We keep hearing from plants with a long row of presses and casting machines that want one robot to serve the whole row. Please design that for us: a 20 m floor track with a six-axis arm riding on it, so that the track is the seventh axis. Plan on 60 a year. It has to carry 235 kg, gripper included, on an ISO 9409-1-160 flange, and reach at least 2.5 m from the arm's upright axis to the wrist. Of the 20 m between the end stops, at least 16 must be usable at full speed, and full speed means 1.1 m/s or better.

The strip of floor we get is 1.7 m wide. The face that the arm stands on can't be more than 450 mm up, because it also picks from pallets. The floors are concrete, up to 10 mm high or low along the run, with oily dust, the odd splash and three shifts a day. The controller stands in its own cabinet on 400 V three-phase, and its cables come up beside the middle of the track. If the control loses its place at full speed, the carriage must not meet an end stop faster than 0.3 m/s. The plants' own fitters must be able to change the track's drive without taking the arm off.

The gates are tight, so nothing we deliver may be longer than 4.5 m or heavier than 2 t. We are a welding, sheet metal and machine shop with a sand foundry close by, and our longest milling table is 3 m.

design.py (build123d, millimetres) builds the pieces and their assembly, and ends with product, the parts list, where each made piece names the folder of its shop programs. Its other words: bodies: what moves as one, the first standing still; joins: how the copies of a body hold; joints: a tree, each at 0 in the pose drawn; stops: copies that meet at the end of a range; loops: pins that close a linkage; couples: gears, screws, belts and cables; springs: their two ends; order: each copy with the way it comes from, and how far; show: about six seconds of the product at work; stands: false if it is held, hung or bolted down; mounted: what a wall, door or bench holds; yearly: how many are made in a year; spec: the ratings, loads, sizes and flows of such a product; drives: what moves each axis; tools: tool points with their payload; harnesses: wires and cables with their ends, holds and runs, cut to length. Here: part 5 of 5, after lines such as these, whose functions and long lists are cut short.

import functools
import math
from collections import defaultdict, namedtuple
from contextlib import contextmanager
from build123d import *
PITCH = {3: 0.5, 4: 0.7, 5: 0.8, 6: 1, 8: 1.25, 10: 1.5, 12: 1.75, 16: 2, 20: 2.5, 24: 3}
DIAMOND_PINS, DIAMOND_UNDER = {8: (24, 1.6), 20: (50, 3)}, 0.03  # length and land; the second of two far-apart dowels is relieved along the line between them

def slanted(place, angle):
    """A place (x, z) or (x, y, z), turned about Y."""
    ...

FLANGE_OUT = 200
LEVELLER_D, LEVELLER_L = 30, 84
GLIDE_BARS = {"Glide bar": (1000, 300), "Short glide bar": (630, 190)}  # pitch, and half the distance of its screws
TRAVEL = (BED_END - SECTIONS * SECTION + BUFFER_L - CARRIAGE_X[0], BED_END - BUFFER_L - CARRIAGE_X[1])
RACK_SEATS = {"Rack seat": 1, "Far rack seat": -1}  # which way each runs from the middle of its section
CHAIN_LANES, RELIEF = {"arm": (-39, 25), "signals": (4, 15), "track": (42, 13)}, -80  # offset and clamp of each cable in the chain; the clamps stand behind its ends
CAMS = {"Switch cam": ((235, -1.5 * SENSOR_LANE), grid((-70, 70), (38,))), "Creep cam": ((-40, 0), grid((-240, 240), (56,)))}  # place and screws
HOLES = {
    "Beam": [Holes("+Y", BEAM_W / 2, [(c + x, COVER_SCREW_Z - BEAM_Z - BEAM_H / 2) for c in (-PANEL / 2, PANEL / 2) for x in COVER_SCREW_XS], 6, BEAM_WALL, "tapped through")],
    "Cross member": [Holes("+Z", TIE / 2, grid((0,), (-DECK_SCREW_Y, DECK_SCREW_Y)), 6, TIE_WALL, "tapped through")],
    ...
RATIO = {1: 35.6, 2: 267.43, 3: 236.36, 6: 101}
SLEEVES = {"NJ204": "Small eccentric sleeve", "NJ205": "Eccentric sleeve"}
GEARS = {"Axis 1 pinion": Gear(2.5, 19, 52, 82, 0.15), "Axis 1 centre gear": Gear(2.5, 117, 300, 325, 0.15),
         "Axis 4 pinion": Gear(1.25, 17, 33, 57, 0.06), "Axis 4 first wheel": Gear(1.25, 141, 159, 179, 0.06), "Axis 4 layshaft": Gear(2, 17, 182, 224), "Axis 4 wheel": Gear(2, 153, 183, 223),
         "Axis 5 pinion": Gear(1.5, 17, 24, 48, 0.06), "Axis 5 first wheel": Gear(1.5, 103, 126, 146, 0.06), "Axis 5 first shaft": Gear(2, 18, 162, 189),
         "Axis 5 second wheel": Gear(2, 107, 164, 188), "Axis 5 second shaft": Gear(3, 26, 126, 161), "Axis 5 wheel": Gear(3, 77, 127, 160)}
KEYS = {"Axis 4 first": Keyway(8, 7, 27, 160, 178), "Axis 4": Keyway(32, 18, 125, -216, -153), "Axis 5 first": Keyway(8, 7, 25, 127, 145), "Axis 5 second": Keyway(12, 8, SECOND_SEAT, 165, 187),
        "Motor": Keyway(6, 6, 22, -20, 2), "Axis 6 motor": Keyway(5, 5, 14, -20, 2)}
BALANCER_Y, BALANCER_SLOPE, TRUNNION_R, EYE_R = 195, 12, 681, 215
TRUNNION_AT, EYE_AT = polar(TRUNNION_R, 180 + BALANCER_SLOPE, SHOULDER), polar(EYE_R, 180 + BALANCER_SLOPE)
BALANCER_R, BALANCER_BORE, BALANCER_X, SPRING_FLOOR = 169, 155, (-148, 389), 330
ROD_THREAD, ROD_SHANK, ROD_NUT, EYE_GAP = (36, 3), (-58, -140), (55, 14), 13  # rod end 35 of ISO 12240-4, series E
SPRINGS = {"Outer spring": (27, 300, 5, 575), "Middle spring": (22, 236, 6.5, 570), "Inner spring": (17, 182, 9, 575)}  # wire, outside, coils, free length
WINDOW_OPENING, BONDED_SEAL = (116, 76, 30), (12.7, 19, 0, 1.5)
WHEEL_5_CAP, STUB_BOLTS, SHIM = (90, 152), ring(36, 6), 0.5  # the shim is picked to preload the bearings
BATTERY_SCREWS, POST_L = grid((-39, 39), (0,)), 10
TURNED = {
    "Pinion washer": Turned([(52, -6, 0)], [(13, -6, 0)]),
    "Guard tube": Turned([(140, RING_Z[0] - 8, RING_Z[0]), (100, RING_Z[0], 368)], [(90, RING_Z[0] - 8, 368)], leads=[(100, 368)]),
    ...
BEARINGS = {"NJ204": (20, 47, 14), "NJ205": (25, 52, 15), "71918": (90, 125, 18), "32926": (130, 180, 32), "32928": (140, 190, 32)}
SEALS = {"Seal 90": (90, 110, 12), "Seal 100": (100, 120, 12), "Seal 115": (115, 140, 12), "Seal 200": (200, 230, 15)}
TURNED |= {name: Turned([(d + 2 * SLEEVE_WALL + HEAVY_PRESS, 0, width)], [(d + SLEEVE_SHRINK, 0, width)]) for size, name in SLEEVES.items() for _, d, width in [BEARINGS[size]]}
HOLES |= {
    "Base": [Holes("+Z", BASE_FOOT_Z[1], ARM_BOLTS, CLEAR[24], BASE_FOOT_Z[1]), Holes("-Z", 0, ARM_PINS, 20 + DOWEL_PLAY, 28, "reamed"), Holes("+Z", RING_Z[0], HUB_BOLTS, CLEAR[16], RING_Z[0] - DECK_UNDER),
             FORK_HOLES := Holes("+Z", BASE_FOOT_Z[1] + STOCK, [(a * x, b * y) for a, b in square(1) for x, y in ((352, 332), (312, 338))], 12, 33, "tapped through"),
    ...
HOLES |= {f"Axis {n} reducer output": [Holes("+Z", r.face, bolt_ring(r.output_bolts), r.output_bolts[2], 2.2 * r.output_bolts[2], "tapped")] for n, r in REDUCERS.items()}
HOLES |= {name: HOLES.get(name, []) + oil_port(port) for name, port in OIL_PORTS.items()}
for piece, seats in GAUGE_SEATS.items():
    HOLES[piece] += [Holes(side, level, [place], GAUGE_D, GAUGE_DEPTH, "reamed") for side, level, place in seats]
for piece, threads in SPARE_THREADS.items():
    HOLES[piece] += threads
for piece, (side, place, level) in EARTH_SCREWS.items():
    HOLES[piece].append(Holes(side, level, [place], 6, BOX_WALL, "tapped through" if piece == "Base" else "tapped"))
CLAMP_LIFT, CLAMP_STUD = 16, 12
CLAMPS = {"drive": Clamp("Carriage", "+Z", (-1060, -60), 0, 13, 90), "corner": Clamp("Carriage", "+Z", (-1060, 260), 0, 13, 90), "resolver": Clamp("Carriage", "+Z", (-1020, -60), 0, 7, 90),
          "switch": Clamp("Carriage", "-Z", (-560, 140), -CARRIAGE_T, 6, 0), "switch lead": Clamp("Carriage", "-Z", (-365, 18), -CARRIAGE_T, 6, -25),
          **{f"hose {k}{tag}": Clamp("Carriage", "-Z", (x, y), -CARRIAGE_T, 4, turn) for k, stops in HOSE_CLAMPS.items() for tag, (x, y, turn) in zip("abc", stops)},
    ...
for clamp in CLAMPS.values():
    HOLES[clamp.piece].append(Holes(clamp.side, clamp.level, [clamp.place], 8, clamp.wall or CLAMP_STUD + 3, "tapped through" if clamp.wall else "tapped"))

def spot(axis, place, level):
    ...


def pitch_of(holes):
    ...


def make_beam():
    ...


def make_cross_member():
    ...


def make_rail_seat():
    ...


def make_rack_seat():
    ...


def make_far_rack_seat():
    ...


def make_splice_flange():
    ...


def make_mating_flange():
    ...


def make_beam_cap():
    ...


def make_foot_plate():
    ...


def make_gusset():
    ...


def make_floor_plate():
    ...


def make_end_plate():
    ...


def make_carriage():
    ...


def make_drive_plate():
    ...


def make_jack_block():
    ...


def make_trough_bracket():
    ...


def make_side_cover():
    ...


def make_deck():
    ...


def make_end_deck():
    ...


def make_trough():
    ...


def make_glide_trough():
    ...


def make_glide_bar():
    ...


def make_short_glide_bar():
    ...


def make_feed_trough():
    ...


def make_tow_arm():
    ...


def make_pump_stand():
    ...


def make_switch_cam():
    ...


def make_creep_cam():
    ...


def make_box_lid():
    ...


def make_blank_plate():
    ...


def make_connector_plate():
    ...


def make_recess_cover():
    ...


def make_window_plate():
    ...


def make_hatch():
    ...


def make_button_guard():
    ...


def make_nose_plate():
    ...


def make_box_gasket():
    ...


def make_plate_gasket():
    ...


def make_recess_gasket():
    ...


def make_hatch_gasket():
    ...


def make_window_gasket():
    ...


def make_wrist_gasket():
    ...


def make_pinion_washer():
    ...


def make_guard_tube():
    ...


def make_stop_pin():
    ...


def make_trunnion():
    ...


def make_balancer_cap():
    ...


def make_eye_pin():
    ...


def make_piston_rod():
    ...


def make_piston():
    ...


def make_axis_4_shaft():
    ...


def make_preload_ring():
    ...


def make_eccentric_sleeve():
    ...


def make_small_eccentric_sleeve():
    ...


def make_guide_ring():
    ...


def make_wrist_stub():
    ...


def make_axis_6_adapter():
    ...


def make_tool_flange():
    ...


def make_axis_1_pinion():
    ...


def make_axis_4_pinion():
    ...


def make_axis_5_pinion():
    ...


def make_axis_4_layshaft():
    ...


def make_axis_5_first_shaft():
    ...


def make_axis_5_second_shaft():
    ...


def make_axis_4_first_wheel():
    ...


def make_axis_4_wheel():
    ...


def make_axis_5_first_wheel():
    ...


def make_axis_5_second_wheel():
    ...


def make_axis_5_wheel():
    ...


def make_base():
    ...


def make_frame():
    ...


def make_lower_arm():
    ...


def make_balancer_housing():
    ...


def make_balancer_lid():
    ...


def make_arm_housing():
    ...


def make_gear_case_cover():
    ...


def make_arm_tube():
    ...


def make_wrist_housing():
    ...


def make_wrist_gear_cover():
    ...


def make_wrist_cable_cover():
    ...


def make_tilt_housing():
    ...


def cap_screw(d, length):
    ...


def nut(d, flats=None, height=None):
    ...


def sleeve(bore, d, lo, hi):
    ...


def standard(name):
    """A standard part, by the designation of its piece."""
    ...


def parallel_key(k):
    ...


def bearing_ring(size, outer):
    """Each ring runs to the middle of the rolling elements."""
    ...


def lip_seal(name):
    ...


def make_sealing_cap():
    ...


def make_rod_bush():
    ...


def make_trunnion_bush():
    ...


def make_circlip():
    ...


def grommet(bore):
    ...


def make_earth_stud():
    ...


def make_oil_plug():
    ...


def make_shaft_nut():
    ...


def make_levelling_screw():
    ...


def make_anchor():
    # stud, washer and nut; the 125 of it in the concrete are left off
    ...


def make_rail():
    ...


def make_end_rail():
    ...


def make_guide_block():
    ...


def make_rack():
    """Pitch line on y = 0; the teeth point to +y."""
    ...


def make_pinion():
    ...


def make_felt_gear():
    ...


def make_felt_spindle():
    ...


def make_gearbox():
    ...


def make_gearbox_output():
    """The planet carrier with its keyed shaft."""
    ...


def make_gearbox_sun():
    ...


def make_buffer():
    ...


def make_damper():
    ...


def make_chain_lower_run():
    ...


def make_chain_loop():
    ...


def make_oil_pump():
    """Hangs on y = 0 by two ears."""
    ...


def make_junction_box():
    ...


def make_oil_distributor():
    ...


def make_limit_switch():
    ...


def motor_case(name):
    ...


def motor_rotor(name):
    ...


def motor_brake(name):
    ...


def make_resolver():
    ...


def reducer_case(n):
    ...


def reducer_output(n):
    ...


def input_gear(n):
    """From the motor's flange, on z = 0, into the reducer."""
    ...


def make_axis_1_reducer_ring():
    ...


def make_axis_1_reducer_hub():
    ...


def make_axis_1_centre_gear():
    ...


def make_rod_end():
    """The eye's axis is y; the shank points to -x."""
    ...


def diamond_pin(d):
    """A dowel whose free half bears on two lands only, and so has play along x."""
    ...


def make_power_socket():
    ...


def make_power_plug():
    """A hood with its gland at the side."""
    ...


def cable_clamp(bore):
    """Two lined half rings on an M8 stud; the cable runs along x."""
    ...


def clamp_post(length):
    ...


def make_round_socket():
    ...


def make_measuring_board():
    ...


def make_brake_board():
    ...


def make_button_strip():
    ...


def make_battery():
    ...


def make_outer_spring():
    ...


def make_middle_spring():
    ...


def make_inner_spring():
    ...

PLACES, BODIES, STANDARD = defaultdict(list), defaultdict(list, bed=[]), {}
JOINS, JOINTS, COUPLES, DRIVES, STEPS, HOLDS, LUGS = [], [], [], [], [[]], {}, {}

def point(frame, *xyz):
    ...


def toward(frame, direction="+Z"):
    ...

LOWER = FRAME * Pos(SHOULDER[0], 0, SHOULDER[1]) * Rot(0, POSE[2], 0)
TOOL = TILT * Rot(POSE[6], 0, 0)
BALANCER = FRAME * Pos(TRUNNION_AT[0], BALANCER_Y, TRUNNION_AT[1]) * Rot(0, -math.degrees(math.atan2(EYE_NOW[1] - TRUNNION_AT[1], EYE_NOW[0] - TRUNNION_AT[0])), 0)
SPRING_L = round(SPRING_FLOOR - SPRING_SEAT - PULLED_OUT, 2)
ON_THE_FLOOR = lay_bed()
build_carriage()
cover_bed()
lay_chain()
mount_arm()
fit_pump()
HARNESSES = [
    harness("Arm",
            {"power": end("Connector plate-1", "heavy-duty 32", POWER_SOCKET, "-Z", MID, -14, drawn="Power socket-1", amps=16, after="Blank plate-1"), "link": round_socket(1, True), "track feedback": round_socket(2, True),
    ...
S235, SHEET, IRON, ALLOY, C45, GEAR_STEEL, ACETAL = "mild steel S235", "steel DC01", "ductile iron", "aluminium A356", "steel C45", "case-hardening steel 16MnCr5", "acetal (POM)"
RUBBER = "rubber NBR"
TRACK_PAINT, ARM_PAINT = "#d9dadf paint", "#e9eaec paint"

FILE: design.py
MADE = [(S235, TRACK_PAINT, ["Beam", "Cross member", "Rail seat", *RACK_SEATS, "Splice flange", "Mating flange", "Beam cap", "Foot plate", "Gusset", "Floor plate", "Trough bracket", "End plate", "Carriage", "Drive plate", "Jack block",
                             "Tow arm", "Pump stand", "Deck", "End deck"]),
        (SHEET, TRACK_PAINT, ["Side cover", "Trough", "Glide trough", "Feed trough", *CAMS]),
        (IRON, ARM_PAINT, ["Base", "Frame", "Lower arm", "Balancer housing", "Balancer lid", "Arm housing", "Tilt housing"]),
        (ALLOY, ARM_PAINT, ["Arm tube", "Wrist housing", "Gear case cover", "Wrist gear cover", "Wrist cable cover"]),
        (SHEET, ARM_PAINT, ["Box lid", "Blank plate", "Connector plate", "Recess cover", "Hatch", "Nose plate"]), (SHEET, "black paint", ["Window plate"]), (S235, ARM_PAINT, ["Button guard", "Stop pin"]),
        (RUBBER, "black rubber", ["Box gasket", "Plate gasket", "Recess gasket", "Hatch gasket", "Window gasket", "Wrist gasket"]),
        (C45, ARM_PAINT, ["Trunnion", "Balancer cap", "Axis 4 shaft", "Axis 6 adapter"]),
        (C45, "blackened steel", ["Pinion washer", "Eye pin", "Piston", "Wrist stub", "Tool flange", "Guard tube"]), (C45, "chrome", ["Piston rod"]), (C45, "steel", ["Preload ring", *SLEEVES.values()]),
        (ACETAL, "white plastic", ["Guide ring"]), (ACETAL, "black plastic", list(GLIDE_BARS)), (GEAR_STEEL, "steel", [name for name in GEARS if name in TURNED]),
        ("spring steel", "blackened steel", list(SPRINGS)), ("FR4", "green plastic", ["Measuring board", "Brake board"])]


def thread(male, d, pitch, start, end):
    return {"male": male, "d": d, "pitch": pitch, "from": list(start), "to": list(end)}


def stud(d, start, end, pitch=None, male=True):
    return [thread(male, d, pitch or PITCH[d], (0, 0, start), (0, 0, end))]


def threads_of(name):
    """The tapped holes and turned threads of a piece."""
    tapped = [thread(False, h.d, pitch_of(h), *(slanted(spot(h.side, p, h.level - depth * (1 if h.side[0] == "+" else -1)), h.slant) for depth in (0, h.depth)))
              for h in HOLES.get(name, ()) if "tapped" in h.kind for p in h.places]
    return tapped + [t for male, d, pitch, a, b in (TURNED[name].threads if name in TURNED else ()) for t in stud(d, a, b, pitch, male)]


def bought(what, finish, grams, material="steel", threads=(), **more):
    return {"bought": what, "material": material, "finish": finish, "grams": grams, **({"threads": threads} if threads else {}), **more}


def servo(name, what, finish, kg):
    shares = (("", finish, 0.69), (" rotor", "steel", 0.24), (" brake", "blackened steel", 0.06), (" resolver", "copper", 0.01))
    return {name + part: bought(f"AC servo motor {what}, 400 V, with 24 V spring brake, resolver and PTC", look, round(1000 * kg * share)) for part, look, share in shares}


def cycloidal(n, what, kg):
    what = f"cycloidal reducer {what}, {RATIO[n]}:1, with main bearings, lip seal and input gear"
    return {f"Axis {n} reducer case": bought(what, ARM_PAINT, round(330 * kg)), f"Axis {n} reducer output": bought(what, "steel", round(660 * kg), threads=threads_of(f"Axis {n} reducer output")),
            f"Axis {n} input gear": bought(what, "steel", round(12 * kg))}


GUIDE, RACK_SET = "profile rail and carriage 45, long, 94 kN", "helical rack set module 4: hardened racks, pinion and felt oiling gear"
PLANETARY, HOLLOW = "planetary gearbox 142, 10:1, 450 N m", "hollow cycloidal reducer 4900 N m, 35.6:1, with main bearings, lip seal and centre gear"
CHAIN, HEAVY_DUTY = "energy chain 44 x 130 inside, R275, 113 links with end brackets", "heavy-duty connector, 32 contacts, 500 V 16 A: panel socket and latching hood"
BOUGHT = {
    "Anchor": bought("bonded floor anchor M16 with nut and washer", "zinc steel", 120),
    "Levelling screw": bought("hollow levelling screw M30x1.5 x 84", "blackened steel", 340, threads=stud(LEVELLER_D, LEVELLER_L - 18, 0, 1.5)),
    "Levelling screw nut": bought("thin lock nut M30x1.5", "blackened steel", 110, threads=stud(LEVELLER_D, 0, 15, 1.5, False)),
    "Rail": bought(GUIDE, "ground steel", 41600), "End rail": bought(GUIDE, "ground steel", 20800), "Guide block": bought(GUIDE, "ground steel", 3600, threads=threads_of("Guide block")),
    "Rack": bought(RACK_SET, "blackened steel", 10300), "Pinion": bought(RACK_SET, "steel", 1400), "Felt gear": bought(RACK_SET, "dark grey felt", 40, "felt"),
    "Felt spindle": bought(RACK_SET, "zinc steel", 150, threads=stud(10, 0, 14)),
    "Gearbox": bought(PLANETARY, "black paint", 11000, threads=threads_of("Gearbox")), "Gearbox output": bought(PLANETARY, "steel", 6000, threads=threads_of("Gearbox output")), "Gearbox sun": bought(PLANETARY, "steel", 600),
    "Buffer": bought("polyurethane buffer 50 x 65 with M10 stud", "#c4182c plastic", 160, "polyurethane", stud(10, 0, -20)),
    "Damper": bought("rubber buffer 40 x 20 with M8 stud", "black rubber", 45, "rubber", stud(8, 0, -10)),
    "Chain lower run": bought(CHAIN, "black plastic", 26800, "PA6-GF30"), "Chain loop": bought(CHAIN, "black plastic", 3200, "PA6-GF30"),
    **{f"Cable clamp {bore}": bought(f"rubber-lined cable clamp {bore} with M8 stud", "zinc steel", 25 + 2 * bore, threads=stud(8, 0, -CLAMP_STUD))
       for bore in sorted({c.bore for c in CLAMPS.values()} | {bore for _, bore in CHAIN_LANES.values()})},
    **{f"Clamp post {c.post}": bought(f"hexagon standoff M8 x {c.post}, male-female", "zinc steel", 2 * c.post, threads=stud(8, 0, -CLAMP_STUD) + stud(8, c.post, c.post - CLAMP_STUD - 3, male=False))
       for c in CLAMPS.values() if c.post},
    "Oil pump": bought("lubricant pump 24 V 20 W with 0.7 l tank and metal foot", "grey plastic", 1800, "plastic", threads_of("Oil pump")), "Oil distributor": bought("metering distributor, 7 outlets", "brass", 600, "brass"),
    "Junction box": bought("sealed junction box 120 x 90 x 60 with M12 sockets", "light grey plastic", 450, "plastic"), "Limit switch": bought("inductive switch block 24 V, reach 8: two creep and two overtravel channels", "blue plastic", 400, "plastic"),
    "Arm bolt": bought("socket cap screw M24 x 90, 8.8", "blackened steel", 450, threads=stud(24, 0, -90)),
    **servo("Track motor", "180, 5 kW, 24 N m at 12 A, to 3000 rpm", "black paint", 24), **servo("Main motor", "190, 5.5 kW, 32 N m at 16 A, to 4200 rpm", ARM_PAINT, 27), **servo("Axis 4 motor", "130, 3 kW, 19 N m at 7 A, to 2400 rpm", ARM_PAINT, 14),
    **servo("Axis 5 motor", "130, 2.4 kW, 14 N m at 5 A, to 2400 rpm", "black paint", 12), **servo("Axis 6 motor", "110, 1.8 kW, 8 N m at 4.5 A, to 3600 rpm", ARM_PAINT, 9),
    "Axis 1 reducer ring": bought(HOLLOW, ARM_PAINT, 33000, threads=threads_of("Axis 1 reducer ring")), "Axis 1 reducer hub": bought(HOLLOW, "steel", 58000, threads=threads_of("Axis 1 reducer hub")), "Axis 1 centre gear": bought(HOLLOW, "steel", 12000),
    **cycloidal(2, "7000 N m", 102), **cycloidal(3, "4900 N m", 57), **cycloidal(6, "650 N m, packed with grease", 9),
    "Rod end": bought("rod end with PTFE-lined spherical bearing, maintenance-free, bore 35, M36x3", "steel", 1300, threads=[thread(True, *ROD_THREAD, *((x, 0, 0) for x in ROD_SHANK))]),
    "Rod nut": bought("thin lock nut M36x3", "zinc steel", 170, threads=stud(ROD_THREAD[0], 0, ROD_NUT[1], ROD_THREAD[1], False)),
    "Shim": bought("shim ring DIN 988 90 x 110 x 0.5", "steel", 12), "Sealing cap": bought("rubber-covered sealing cap 90 x 8", "black rubber", 45, "rubber NBR"),
    **{f"Diamond pin {d}": bought(f"hardened diamond locating pin {d} x {length}, relieved to lands of {land}", "ground steel", round(0.005 * d * d * length)) for d, (length, land) in DIAMOND_PINS.items()},
    "Earth stud": bought("weld-on earth stud M8 with collar", "zinc steel", 20, threads=stud(8, 8, 19)),
    "Circlip": bought("circlip DIN 471 35 x 1.5", "blackened steel", 4, "spring steel"), "Bonded seal": bought("bonded sealing washer M12, steel with NBR lip", "zinc steel", 2),
    "Grommet 8": bought("slit sealing grommet for a 20 hole, one cable", "black rubber", 4, RUBBER), "Grommet 15": bought("slit sealing grommet for a 20 hole, two cables", "black rubber", 3, RUBBER),
    "Rod bush": bought("self-lubricating bronze bush with graphite plugs, 55 E7 x 65 x 80", "bronze", 650, "bronze"), "Trunnion bush": bought("self-lubricating flanged bronze bush with graphite plugs, 50 E7 x 58 x 23", "bronze", 170, "bronze"),
    "Shaft nut": bought("self-locking slotted nut GUK M120x2", "steel", 1200, threads=stud(120, 0, 26, 2, False)), "Oil plug": bought("screw plug DIN908 M14x1.5 with seal", "zinc steel", 16, threads=stud(14, 0, -10, 1.5)),
    **{f"Bearing {size} {side}": bought(f"{kind} bearing {size}, " + " x ".join(map(str, BEARINGS[size])), "ground steel", grams // 2, "bearing steel") for side in ("outer", "inner")
       for size, kind, grams in (("NJ204", "cylindrical roller", 112), ("NJ205", "cylindrical roller", 140), ("71918", "angular contact ball", 560), ("32926", "taper roller", 2400), ("32928", "taper roller", 2550))},
    **{name: bought("rotary shaft seal " + " x ".join(map(str, size)), "black rubber", size[0] // 2, "rubber NBR") for name, size in SEALS.items()},
    **{name + " key": bought(f"parallel key DIN 6885 A {k.w} x {k.h} x {k.hi - k.lo}", "steel", round(0.0075 * k.w * k.h * (k.hi - k.lo))) for name, k in KEYS.items()},
    "Power socket": bought(HEAVY_DUTY, "grey paint", 220, "aluminium"), "Power plug": bought(HEAVY_DUTY, "grey paint", 380, "aluminium"),
    "Round socket": bought("M23 panel socket, 12 contacts", "nickel", 40, "brass", stud(20, 0, -14, 1.5)), "Socket nut": bought("hex lock nut M20x1.5", "nickel", 6, "brass", stud(20, 0, 3, 1.5, False)),
    "Board post": bought("hexagon standoff M3 x 10, female-female", "brass", 2, "brass", stud(3, 0, POST_L, male=False)),
    "Battery": bought("lithium backup battery 3.6 V 17 Ah, protected, in its holder", "blue plastic", 130, "plastic"), "Button strip": bought("self-adhesive sealing keypad, 6 keys", "black rubber", 10, "silicone"),
}
PIECES = {name: {"folder": name.lower().replace(" ", "_"), "material": material, "finish": finish, **({"threads": threads_of(name)} if threads_of(name) else {})} for material, finish, names in MADE for name in names}
PIECES |= BOUGHT | {name: {"bought": size, **({"finish": "blackened steel"} if size in ("ISO4762 M16x100", "ISO4762 M8x25", "ISO7380 M8x12") else {})} for name, size in STANDARD.items()}


def placed(name, piece):
    return [place * piece for place in PLACES[name]]


if __name__ == "__main__":
    assembly = Compound(children=[
        *placed("Floor plate", make_floor_plate()),  # Floor plate
        *placed("Beam", make_beam()),  # Beam
        *placed("Cross member", make_cross_member()),  # Cross member
        *placed("Beam cap", make_beam_cap()),  # Beam cap
        *placed("Mating flange", make_mating_flange()),  # Mating flange
        *placed("Foot plate", make_foot_plate()),  # Foot plate
        *placed("Gusset", make_gusset()),  # Gusset
        *placed("Rail seat", make_rail_seat()),  # Rail seat
        *placed("Splice flange", make_splice_flange()),  # Splice flange
        *placed("Rack seat", make_rack_seat()),  # Rack seat
        *placed("Far rack seat", make_far_rack_seat()),  # Far rack seat
        *placed("Trough bracket", make_trough_bracket()),  # Trough bracket
        *placed("Dowel 20x40", standard("Dowel 20x40")),  # Dowel 20x40
        *placed("Levelling screw nut", nut(LEVELLER_D, 46, 15)),  # Levelling screw nut
        *placed("Levelling screw", make_levelling_screw()),  # Levelling screw
        *placed("Earth stud", make_earth_stud()),  # Earth stud
        *placed("Nut M8", standard("Nut M8")),  # Nut M8
        *placed("Cap screw M16x100", standard("Cap screw M16x100")),  # Cap screw M16x100
        *placed("Hex bolt M20x75", standard("Hex bolt M20x75")),  # Hex bolt M20x75
        *placed("Nut M20", standard("Nut M20")),  # Nut M20
        *placed("Anchor", make_anchor()),  # Anchor
        *placed("Rack", make_rack()),  # Rack
        *placed("Cap screw M8x45", standard("Cap screw M8x45")),  # Cap screw M8x45
        *placed("Dowel 8x60", standard("Dowel 8x60")),  # Dowel 8x60
        *placed("End rail", make_end_rail()),  # End rail
        *placed("Rail", make_rail()),  # Rail
        *placed("Cap screw M12x40", standard("Cap screw M12x40")),  # Cap screw M12x40
        *placed("Deck", make_deck()),  # Deck
        *placed("End deck", make_end_deck()),  # End deck
        *placed("Switch cam", make_switch_cam()),  # Switch cam
        *placed("Cap screw M6x16", standard("Cap screw M6x16")),  # Cap screw M6x16
        *placed("Nut M6", standard("Nut M6")),  # Nut M6
        *placed("Creep cam", make_creep_cam()),  # Creep cam
        *placed("Button screw M6x12", standard("Button screw M6x12")),  # Button screw M6x12
        *placed("Guide block", make_guide_block()),  # Guide block
        *placed("Carriage", make_carriage()),  # Carriage
        *placed("Dowel 10x24", standard("Dowel 10x24")),  # Dowel 10x24
        *placed("Cable clamp 13", cable_clamp(13)),  # Cable clamp 13
        *placed("Cable clamp 7", cable_clamp(7)),  # Cable clamp 7
        *placed("Cable clamp 6", cable_clamp(6)),  # Cable clamp 6
        *placed("Cable clamp 4", cable_clamp(4)),  # Cable clamp 4
        *placed("Felt spindle", make_felt_spindle()),  # Felt spindle
        *placed("Felt gear", make_felt_gear()),  # Felt gear
        *placed("Oil distributor", make_oil_distributor()),  # Oil distributor
        *placed("Cap screw M6x30", standard("Cap screw M6x30")),  # Cap screw M6x30
        *placed("Limit switch", make_limit_switch()),  # Limit switch
        *placed("Cap screw M6x40", standard("Cap screw M6x40")),  # Cap screw M6x40
        *placed("Cap screw M10x40", standard("Cap screw M10x40")),  # Cap screw M10x40
        *placed("End plate", make_end_plate()),  # End plate
        *placed("Buffer", make_buffer()),  # Buffer
        *placed("Cap screw M16x45", standard("Cap screw M16x45")),  # Cap screw M16x45
        *placed("Gearbox", make_gearbox()),  # Gearbox
        *placed("Gearbox output", make_gearbox_output()),  # Gearbox output
        *placed("Gearbox sun", make_gearbox_sun()),  # Gearbox sun
        *placed("Drive plate", make_drive_plate()),  # Drive plate
        *placed("Cap screw M10x30", standard("Cap screw M10x30")),  # Cap screw M10x30
        *placed("Pinion", make_pinion()),  # Pinion
        *placed("Pinion washer", make_pinion_washer()),  # Pinion washer
        *placed("Cap screw M12x30", standard("Cap screw M12x30")),  # Cap screw M12x30
        *placed("Track motor", motor_case("Track motor")),  # Track motor
        *placed("Track motor rotor", motor_rotor("Track motor")),  # Track motor rotor
        *placed("Track motor brake", motor_brake("Track motor")),  # Track motor brake
        *placed("Track motor resolver", make_resolver()),  # Track motor resolver
        *placed("Washer M12", standard("Washer M12")),  # Washer M12
        *placed("Cap screw M12x35", standard("Cap screw M12x35")),  # Cap screw M12x35
        *placed("Jack block", make_jack_block()),  # Jack block
        *placed("Cap screw M10x45", standard("Cap screw M10x45")),  # Cap screw M10x45
        *placed("Nut M10", standard("Nut M10")),  # Nut M10
        *placed("Junction box", make_junction_box()),  # Junction box
        *placed("Cap screw M6x12", standard("Cap screw M6x12")),  # Cap screw M6x12
        *placed("Tow arm", make_tow_arm()),  # Tow arm
        *placed("Cap screw M10x25", standard("Cap screw M10x25")),  # Cap screw M10x25
        *placed("Side cover", make_side_cover()),  # Side cover
        *placed("Trough", make_trough()),  # Trough
        *placed("Glide trough", make_glide_trough()),  # Glide trough
        *placed("Feed trough", make_feed_trough()),  # Feed trough
        *placed("Glide bar", make_glide_bar()),  # Glide bar
        *placed("Short glide bar", make_short_glide_bar()),  # Short glide bar
        *placed("Washer M6", standard("Washer M6")),  # Washer M6
        *placed("Chain lower run", make_chain_lower_run()),  # Chain lower run
        *placed("Chain loop", make_chain_loop()),  # Chain loop
        *placed("Cap screw M8x20", standard("Cap screw M8x20")),  # Cap screw M8x20
        *placed("Cable clamp 25", cable_clamp(25)),  # Cable clamp 25
        *placed("Cable clamp 15", cable_clamp(15)),  # Cable clamp 15
        *placed("Dowel 20x50", standard("Dowel 20x50")),  # Dowel 20x50
        *placed("Diamond pin 20", diamond_pin(20)),  # Diamond pin 20
        *placed("Frame", make_frame()),  # Frame
        *placed("Cable clamp 33", cable_clamp(33)),  # Cable clamp 33
        *placed("Cable clamp 28", cable_clamp(28)),  # Cable clamp 28
        *placed("Cable clamp 12", cable_clamp(12)),  # Cable clamp 12
        *placed("Grommet 8", grommet(8)),  # Grommet 8
        *placed("Grommet 15", grommet(15)),  # Grommet 15
        *placed("Seal 100", lip_seal("Seal 100")),  # Seal 100
        *placed("Axis 1 reducer ring", make_axis_1_reducer_ring()),  # Axis 1 reducer ring
        *placed("Axis 1 reducer hub", make_axis_1_reducer_hub()),  # Axis 1 reducer hub
        *placed("Axis 1 centre gear", make_axis_1_centre_gear()),  # Axis 1 centre gear
        *placed("Cap screw M12x100", standard("Cap screw M12x100")),  # Cap screw M12x100
        *placed("Oil plug", make_oil_plug()),  # Oil plug
        *placed("Stop pin", make_stop_pin()),  # Stop pin
        *placed("Set screw M10x20", standard("Set screw M10x20")),  # Set screw M10x20
        *placed("Base", make_base()),  # Base
        *placed("Clamp post 60", clamp_post(60)),  # Clamp post 60
        *placed("Cap screw M6x10", standard("Cap screw M6x10")),  # Cap screw M6x10
        *placed("Cap screw M16x60", standard("Cap screw M16x60")),  # Cap screw M16x60
        *placed("O-ring 105x3", standard("O-ring 105x3")),  # O-ring 105x3
        *placed("Guard tube", make_guard_tube()),  # Guard tube
        *placed("O-ring 135x3", standard("O-ring 135x3")),  # O-ring 135x3
        *placed("Main motor", motor_case("Main motor")),  # Main motor
        *placed("Main motor rotor", motor_rotor("Main motor")),  # Main motor rotor
        *placed("Main motor brake", motor_brake("Main motor")),  # Main motor brake
        *placed("Main motor resolver", make_resolver()),  # Main motor resolver
        *placed("Axis 1 pinion", make_axis_1_pinion()),  # Axis 1 pinion
        *placed("Motor key", parallel_key(KEYS["Motor"])),  # Motor key
        *placed("Axis 2 reducer case", reducer_case(2)),  # Axis 2 reducer case
        *placed("Axis 2 reducer output", reducer_output(2)),  # Axis 2 reducer output
        *placed("O-ring 335x3", standard("O-ring 335x3")),  # O-ring 335x3
        *placed("Axis 2 input gear", input_gear(2)),  # Axis 2 input gear
        *placed("Lower arm", make_lower_arm()),  # Lower arm
        *placed("Clamp post 140", clamp_post(140)),  # Clamp post 140
        *placed("Clamp post 20", clamp_post(20)),  # Clamp post 20
        *placed("Damper", make_damper()),  # Damper
        *placed("Balancer housing", make_balancer_housing()),  # Balancer housing
        *placed("Rod bush", make_rod_bush()),  # Rod bush

        *placed("Nose plate", make_nose_plate()),  # Nose plate
        *placed("Trunnion bush", make_trunnion_bush()),  # Trunnion bush
        *placed("Outer spring", make_outer_spring()),  # Outer spring
        *placed("Middle spring", make_middle_spring()),  # Middle spring
        *placed("Inner spring", make_inner_spring()),  # Inner spring
        *placed("Piston rod", make_piston_rod()),  # Piston rod
        *placed("Piston", make_piston()),  # Piston
        *placed("Rod end", make_rod_end()),  # Rod end
        *placed("Rod nut", nut(ROD_THREAD[0], *ROD_NUT)),  # Rod nut
        *placed("Balancer lid", make_balancer_lid()),  # Balancer lid
        *placed("Cap screw M12x45", standard("Cap screw M12x45")),  # Cap screw M12x45
        *placed("Trunnion", make_trunnion()),  # Trunnion
        *placed("Eye pin", make_eye_pin()),  # Eye pin
        *placed("Circlip", make_circlip()),  # Circlip
        *placed("Set screw M8x25", standard("Set screw M8x25")),  # Set screw M8x25
        *placed("Balancer cap", make_balancer_cap()),  # Balancer cap
        *placed("Arm housing", make_arm_housing()),  # Arm housing
        *placed("Cable clamp 18", cable_clamp(18)),  # Cable clamp 18
        *placed("Seal 200", lip_seal("Seal 200")),  # Seal 200
        *placed("Axis 4 shaft", make_axis_4_shaft()),  # Axis 4 shaft
        *placed("Arm tube", make_arm_tube()),  # Arm tube
        *placed("Bonded seal", sleeve(*BONDED_SEAL)),  # Bonded seal
        *placed("Cap screw M12x80", standard("Cap screw M12x80")),  # Cap screw M12x80
        *placed("Bearing 32928 outer", bearing_ring("32928", outer=True)),  # Bearing 32928 outer
        *placed("Bearing 32928 inner", bearing_ring("32928", outer=False)),  # Bearing 32928 inner
        *placed("Preload ring", make_preload_ring()),  # Preload ring
        *placed("Bearing 32926 outer", bearing_ring("32926", outer=True)),  # Bearing 32926 outer
        *placed("Bearing 32926 inner", bearing_ring("32926", outer=False)),  # Bearing 32926 inner
        *placed("Axis 4 key", parallel_key(KEYS["Axis 4"])),  # Axis 4 key
        *placed("O-ring 115x3", standard("O-ring 115x3")),  # O-ring 115x3
        *placed("Axis 4 motor", motor_case("Axis 4 motor")),  # Axis 4 motor
        *placed("Axis 4 motor rotor", motor_rotor("Axis 4 motor")),  # Axis 4 motor rotor
        *placed("Axis 4 motor brake", motor_brake("Axis 4 motor")),  # Axis 4 motor brake
        *placed("Axis 4 motor resolver", make_resolver()),  # Axis 4 motor resolver
        *placed("Axis 4 pinion", make_axis_4_pinion()),  # Axis 4 pinion
        *placed("Cap screw M8x30", standard("Cap screw M8x30")),  # Cap screw M8x30
        *placed("Eccentric sleeve", make_eccentric_sleeve()),  # Eccentric sleeve
        *placed("Axis 4 layshaft", make_axis_4_layshaft()),  # Axis 4 layshaft
        *placed("Axis 4 first key", parallel_key(KEYS["Axis 4 first"])),  # Axis 4 first key
        *placed("Axis 4 first wheel", make_axis_4_first_wheel()),  # Axis 4 first wheel
        *placed("Bearing NJ205 outer", bearing_ring("NJ205", outer=True)),  # Bearing NJ205 outer
        *placed("Bearing NJ205 inner", bearing_ring("NJ205", outer=False)),  # Bearing NJ205 inner
        *placed("Axis 4 wheel", make_axis_4_wheel()),  # Axis 4 wheel
        *placed("Shaft nut", make_shaft_nut()),  # Shaft nut
        *placed("Dowel 8x24", standard("Dowel 8x24")),  # Dowel 8x24
        *placed("Diamond pin 8", diamond_pin(8)),  # Diamond pin 8
        *placed("Gear case cover", make_gear_case_cover()),  # Gear case cover
        *placed("Seal 115", lip_seal("Seal 115")),  # Seal 115
        *placed("Guide ring", make_guide_ring()),  # Guide ring
        *placed("Washer M8", standard("Washer M8")),  # Washer M8
        *placed("Axis 3 reducer case", reducer_case(3)),  # Axis 3 reducer case
        *placed("Axis 3 reducer output", reducer_output(3)),  # Axis 3 reducer output
        *placed("O-ring 275x3", standard("O-ring 275x3")),  # O-ring 275x3
        *placed("Cap screw M12x50", standard("Cap screw M12x50")),  # Cap screw M12x50
        *placed("Axis 3 input gear", input_gear(3)),  # Axis 3 input gear
        *placed("Wrist housing", make_wrist_housing()),  # Wrist housing
        *placed("Seal 90", lip_seal("Seal 90")),  # Seal 90
        *placed("Axis 6 adapter", make_axis_6_adapter()),  # Axis 6 adapter
        *placed("O-ring 85x3", standard("O-ring 85x3")),  # O-ring 85x3
        *placed("Axis 6 motor", motor_case("Axis 6 motor")),  # Axis 6 motor
        *placed("Axis 6 motor rotor", motor_rotor("Axis 6 motor")),  # Axis 6 motor rotor
        *placed("Axis 6 motor brake", motor_brake("Axis 6 motor")),  # Axis 6 motor brake
        *placed("Axis 6 motor resolver", make_resolver()),  # Axis 6 motor resolver
        *placed("Axis 6 input gear", input_gear(6)),  # Axis 6 input gear
        *placed("Axis 6 motor key", parallel_key(KEYS["Axis 6 motor"])),  # Axis 6 motor key
        *placed("Tilt housing", make_tilt_housing()),  # Tilt housing
        *placed("Axis 6 reducer case", reducer_case(6)),  # Axis 6 reducer case
        *placed("Axis 6 reducer output", reducer_output(6)),  # Axis 6 reducer output
        *placed("O-ring 148x3", standard("O-ring 148x3")),  # O-ring 148x3
        *placed("Cap screw M8x70", standard("Cap screw M8x70")),  # Cap screw M8x70
        *placed("Tool flange", make_tool_flange()),  # Tool flange
        *placed("Bearing 71918 outer", bearing_ring("71918", outer=True)),  # Bearing 71918 outer
        *placed("Bearing 71918 inner", bearing_ring("71918", outer=False)),  # Bearing 71918 inner
        *placed("Axis 5 wheel", make_axis_5_wheel()),  # Axis 5 wheel
        *placed("Dowel 16x40", standard("Dowel 16x40")),  # Dowel 16x40
        *placed("Sealing cap", make_sealing_cap()),  # Sealing cap
        *placed("Wrist stub", make_wrist_stub()),  # Wrist stub
        *placed("Shim", sleeve(90, 110, 0, SHIM)),  # Shim
        *placed("Axis 5 motor", motor_case("Axis 5 motor")),  # Axis 5 motor
        *placed("Axis 5 motor rotor", motor_rotor("Axis 5 motor")),  # Axis 5 motor rotor
        *placed("Axis 5 motor brake", motor_brake("Axis 5 motor")),  # Axis 5 motor brake
        *placed("Axis 5 motor resolver", make_resolver()),  # Axis 5 motor resolver
        *placed("Axis 5 pinion", make_axis_5_pinion()),  # Axis 5 pinion
        *placed("Small eccentric sleeve", make_small_eccentric_sleeve()),  # Small eccentric sleeve
        *placed("Axis 5 first shaft", make_axis_5_first_shaft()),  # Axis 5 first shaft
        *placed("Axis 5 first key", parallel_key(KEYS["Axis 5 first"])),  # Axis 5 first key
        *placed("Axis 5 first wheel", make_axis_5_first_wheel()),  # Axis 5 first wheel
        *placed("Bearing NJ204 outer", bearing_ring("NJ204", outer=True)),  # Bearing NJ204 outer
        *placed("Bearing NJ204 inner", bearing_ring("NJ204", outer=False)),  # Bearing NJ204 inner
        *placed("Axis 5 second shaft", make_axis_5_second_shaft()),  # Axis 5 second shaft
        *placed("Axis 5 second key", parallel_key(KEYS["Axis 5 second"])),  # Axis 5 second key
        *placed("Axis 5 second wheel", make_axis_5_second_wheel()),  # Axis 5 second wheel
        *placed("Wrist gear cover", make_wrist_gear_cover()),  # Wrist gear cover
        *placed("Cap screw M16x55", standard("Cap screw M16x55")),  # Cap screw M16x55
        *placed("Window gasket", make_window_gasket()),  # Window gasket
        *placed("Window plate", make_window_plate()),  # Window plate
        *placed("Button screw M6x16", standard("Button screw M6x16")),  # Button screw M6x16
        *placed("Wrist gasket", make_wrist_gasket()),  # Wrist gasket
        *placed("Wrist cable cover", make_wrist_cable_cover()),  # Wrist cable cover
        *placed("Cap screw M8x25", standard("Cap screw M8x25")),  # Cap screw M8x25
        *placed("Button screw M8x12", standard("Button screw M8x12")),  # Button screw M8x12
        *placed("Recess gasket", make_recess_gasket()),  # Recess gasket
        *placed("Recess cover", make_recess_cover()),  # Recess cover
        *placed("Board post", nut(3, 5.5, POST_L)),  # Board post
        *placed("Button screw M3x8", standard("Button screw M3x8")),  # Button screw M3x8
        *placed("Button strip", make_button_strip()),  # Button strip
        *placed("Button guard", make_button_guard()),  # Button guard
        *placed("Button screw M3x16", standard("Button screw M3x16")),  # Button screw M3x16
        *placed("Hatch gasket", make_hatch_gasket()),  # Hatch gasket
        *placed("Hatch", make_hatch()),  # Hatch
        *placed("Measuring board", make_measuring_board()),  # Measuring board
        *placed("Brake board", make_brake_board()),  # Brake board
        *placed("Cap screw M3x6", standard("Cap screw M3x6")),  # Cap screw M3x6
        *placed("Battery", make_battery()),  # Battery
        *placed("Cap screw M3x8", standard("Cap screw M3x8")),  # Cap screw M3x8
        *placed("Plate gasket", make_plate_gasket()),  # Plate gasket
        *placed("Connector plate", make_connector_plate()),  # Connector plate
        *placed("Power socket", make_power_socket()),  # Power socket
        *placed("Cap screw M4x12", standard("Cap screw M4x12")),  # Cap screw M4x12
        *placed("Nut M4", standard("Nut M4")),  # Nut M4
        *placed("Round socket", make_round_socket()),  # Round socket
        *placed("Socket nut", nut(20, 24, 3)),  # Socket nut
        *placed("Blank plate", make_blank_plate()),  # Blank plate
        *placed("Box gasket", make_box_gasket()),  # Box gasket
        *placed("Box lid", make_box_lid()),  # Box lid
        *placed("Washer M24", standard("Washer M24")),  # Washer M24
        *placed("Arm bolt", cap_screw(24, 90)),  # Arm bolt
        *placed("Power plug", make_power_plug()),  # Power plug
        *placed("Pump stand", make_pump_stand()),  # Pump stand
        *placed("Oil pump", make_oil_pump()),  # Oil pump
    ])

product = {
    "name": "Robot floor track, 20 m, with its six-axis arm",
    "yearly": 60,
    "pieces": PIECES,
    "bodies": dict(BODIES),
    "joins": JOINS,
    "joints": JOINTS,
    "stops": [{"joint": "track", "at": TRAVEL[1], "between": ["Carriage-1", "Buffer-1"]}, {"joint": "track", "at": TRAVEL[0], "between": ["Carriage-1", "Buffer-3"]}],
    "loops": [{"between": ["piston rod", "lower arm"], "at": point(LOWER, EYE_AT[0], BALANCER_Y, EYE_AT[1]), "axis": toward(LOWER, "+Y")}],
    "couples": COUPLES,
    "springs": [{"copy": name + "-1", "from": ["piston rod", point(BALANCER, SPRING_FLOOR - SPRING_L, 0, 0)], "to": ["balancer", point(BALANCER, SPRING_FLOOR, 0, 0)]} for name in SPRINGS],
    "drives": DRIVES,  # with 235 kg, the balancer leaves axis 2 6.8 kN m at most; axis 3 bears 4.7 with the flange down and 5.2 at worst, 6% over its reducer's life rating and within its motor's 6.2
    "tools": [{"on": "Tool flange-1", "at": point(TOOL, FLANGE_OUT, 0, 0), "payload_kg": 235}],
    "harnesses": HARNESSES,
    "order": STEPS[0],
    "stands": False,
    "mounted": ON_THE_FLOOR,
    "show": [{"move": {"axis 1": -90, "axis 2": 80, "axis 3": -60, "axis 5": -20}, "seconds": 2},
             {"move": {"track": -3000, "axis 1": 0, "axis 2": 40, "axis 3": -70, "axis 4": 90, "axis 5": -70, "axis 6": 180}, "seconds": 2.5},
             {"move": {"track": -4000, "axis 1": 90, "axis 2": 80, "axis 3": -60, "axis 4": 0, "axis 5": -20, "axis 6": -180}, "seconds": 2},
             {"move": {"track": -450, "axis 1": 0, "axis 2": 0, "axis 3": 0, "axis 5": 0, "axis 6": 0}, "seconds": 3.5},
             {"move": {"track": 0}, "seconds": 2.5}],
    "spec": {"grams": 7250000},  # an estimate: 6 t of track and carriage, and the arm's 1,250 kg
}
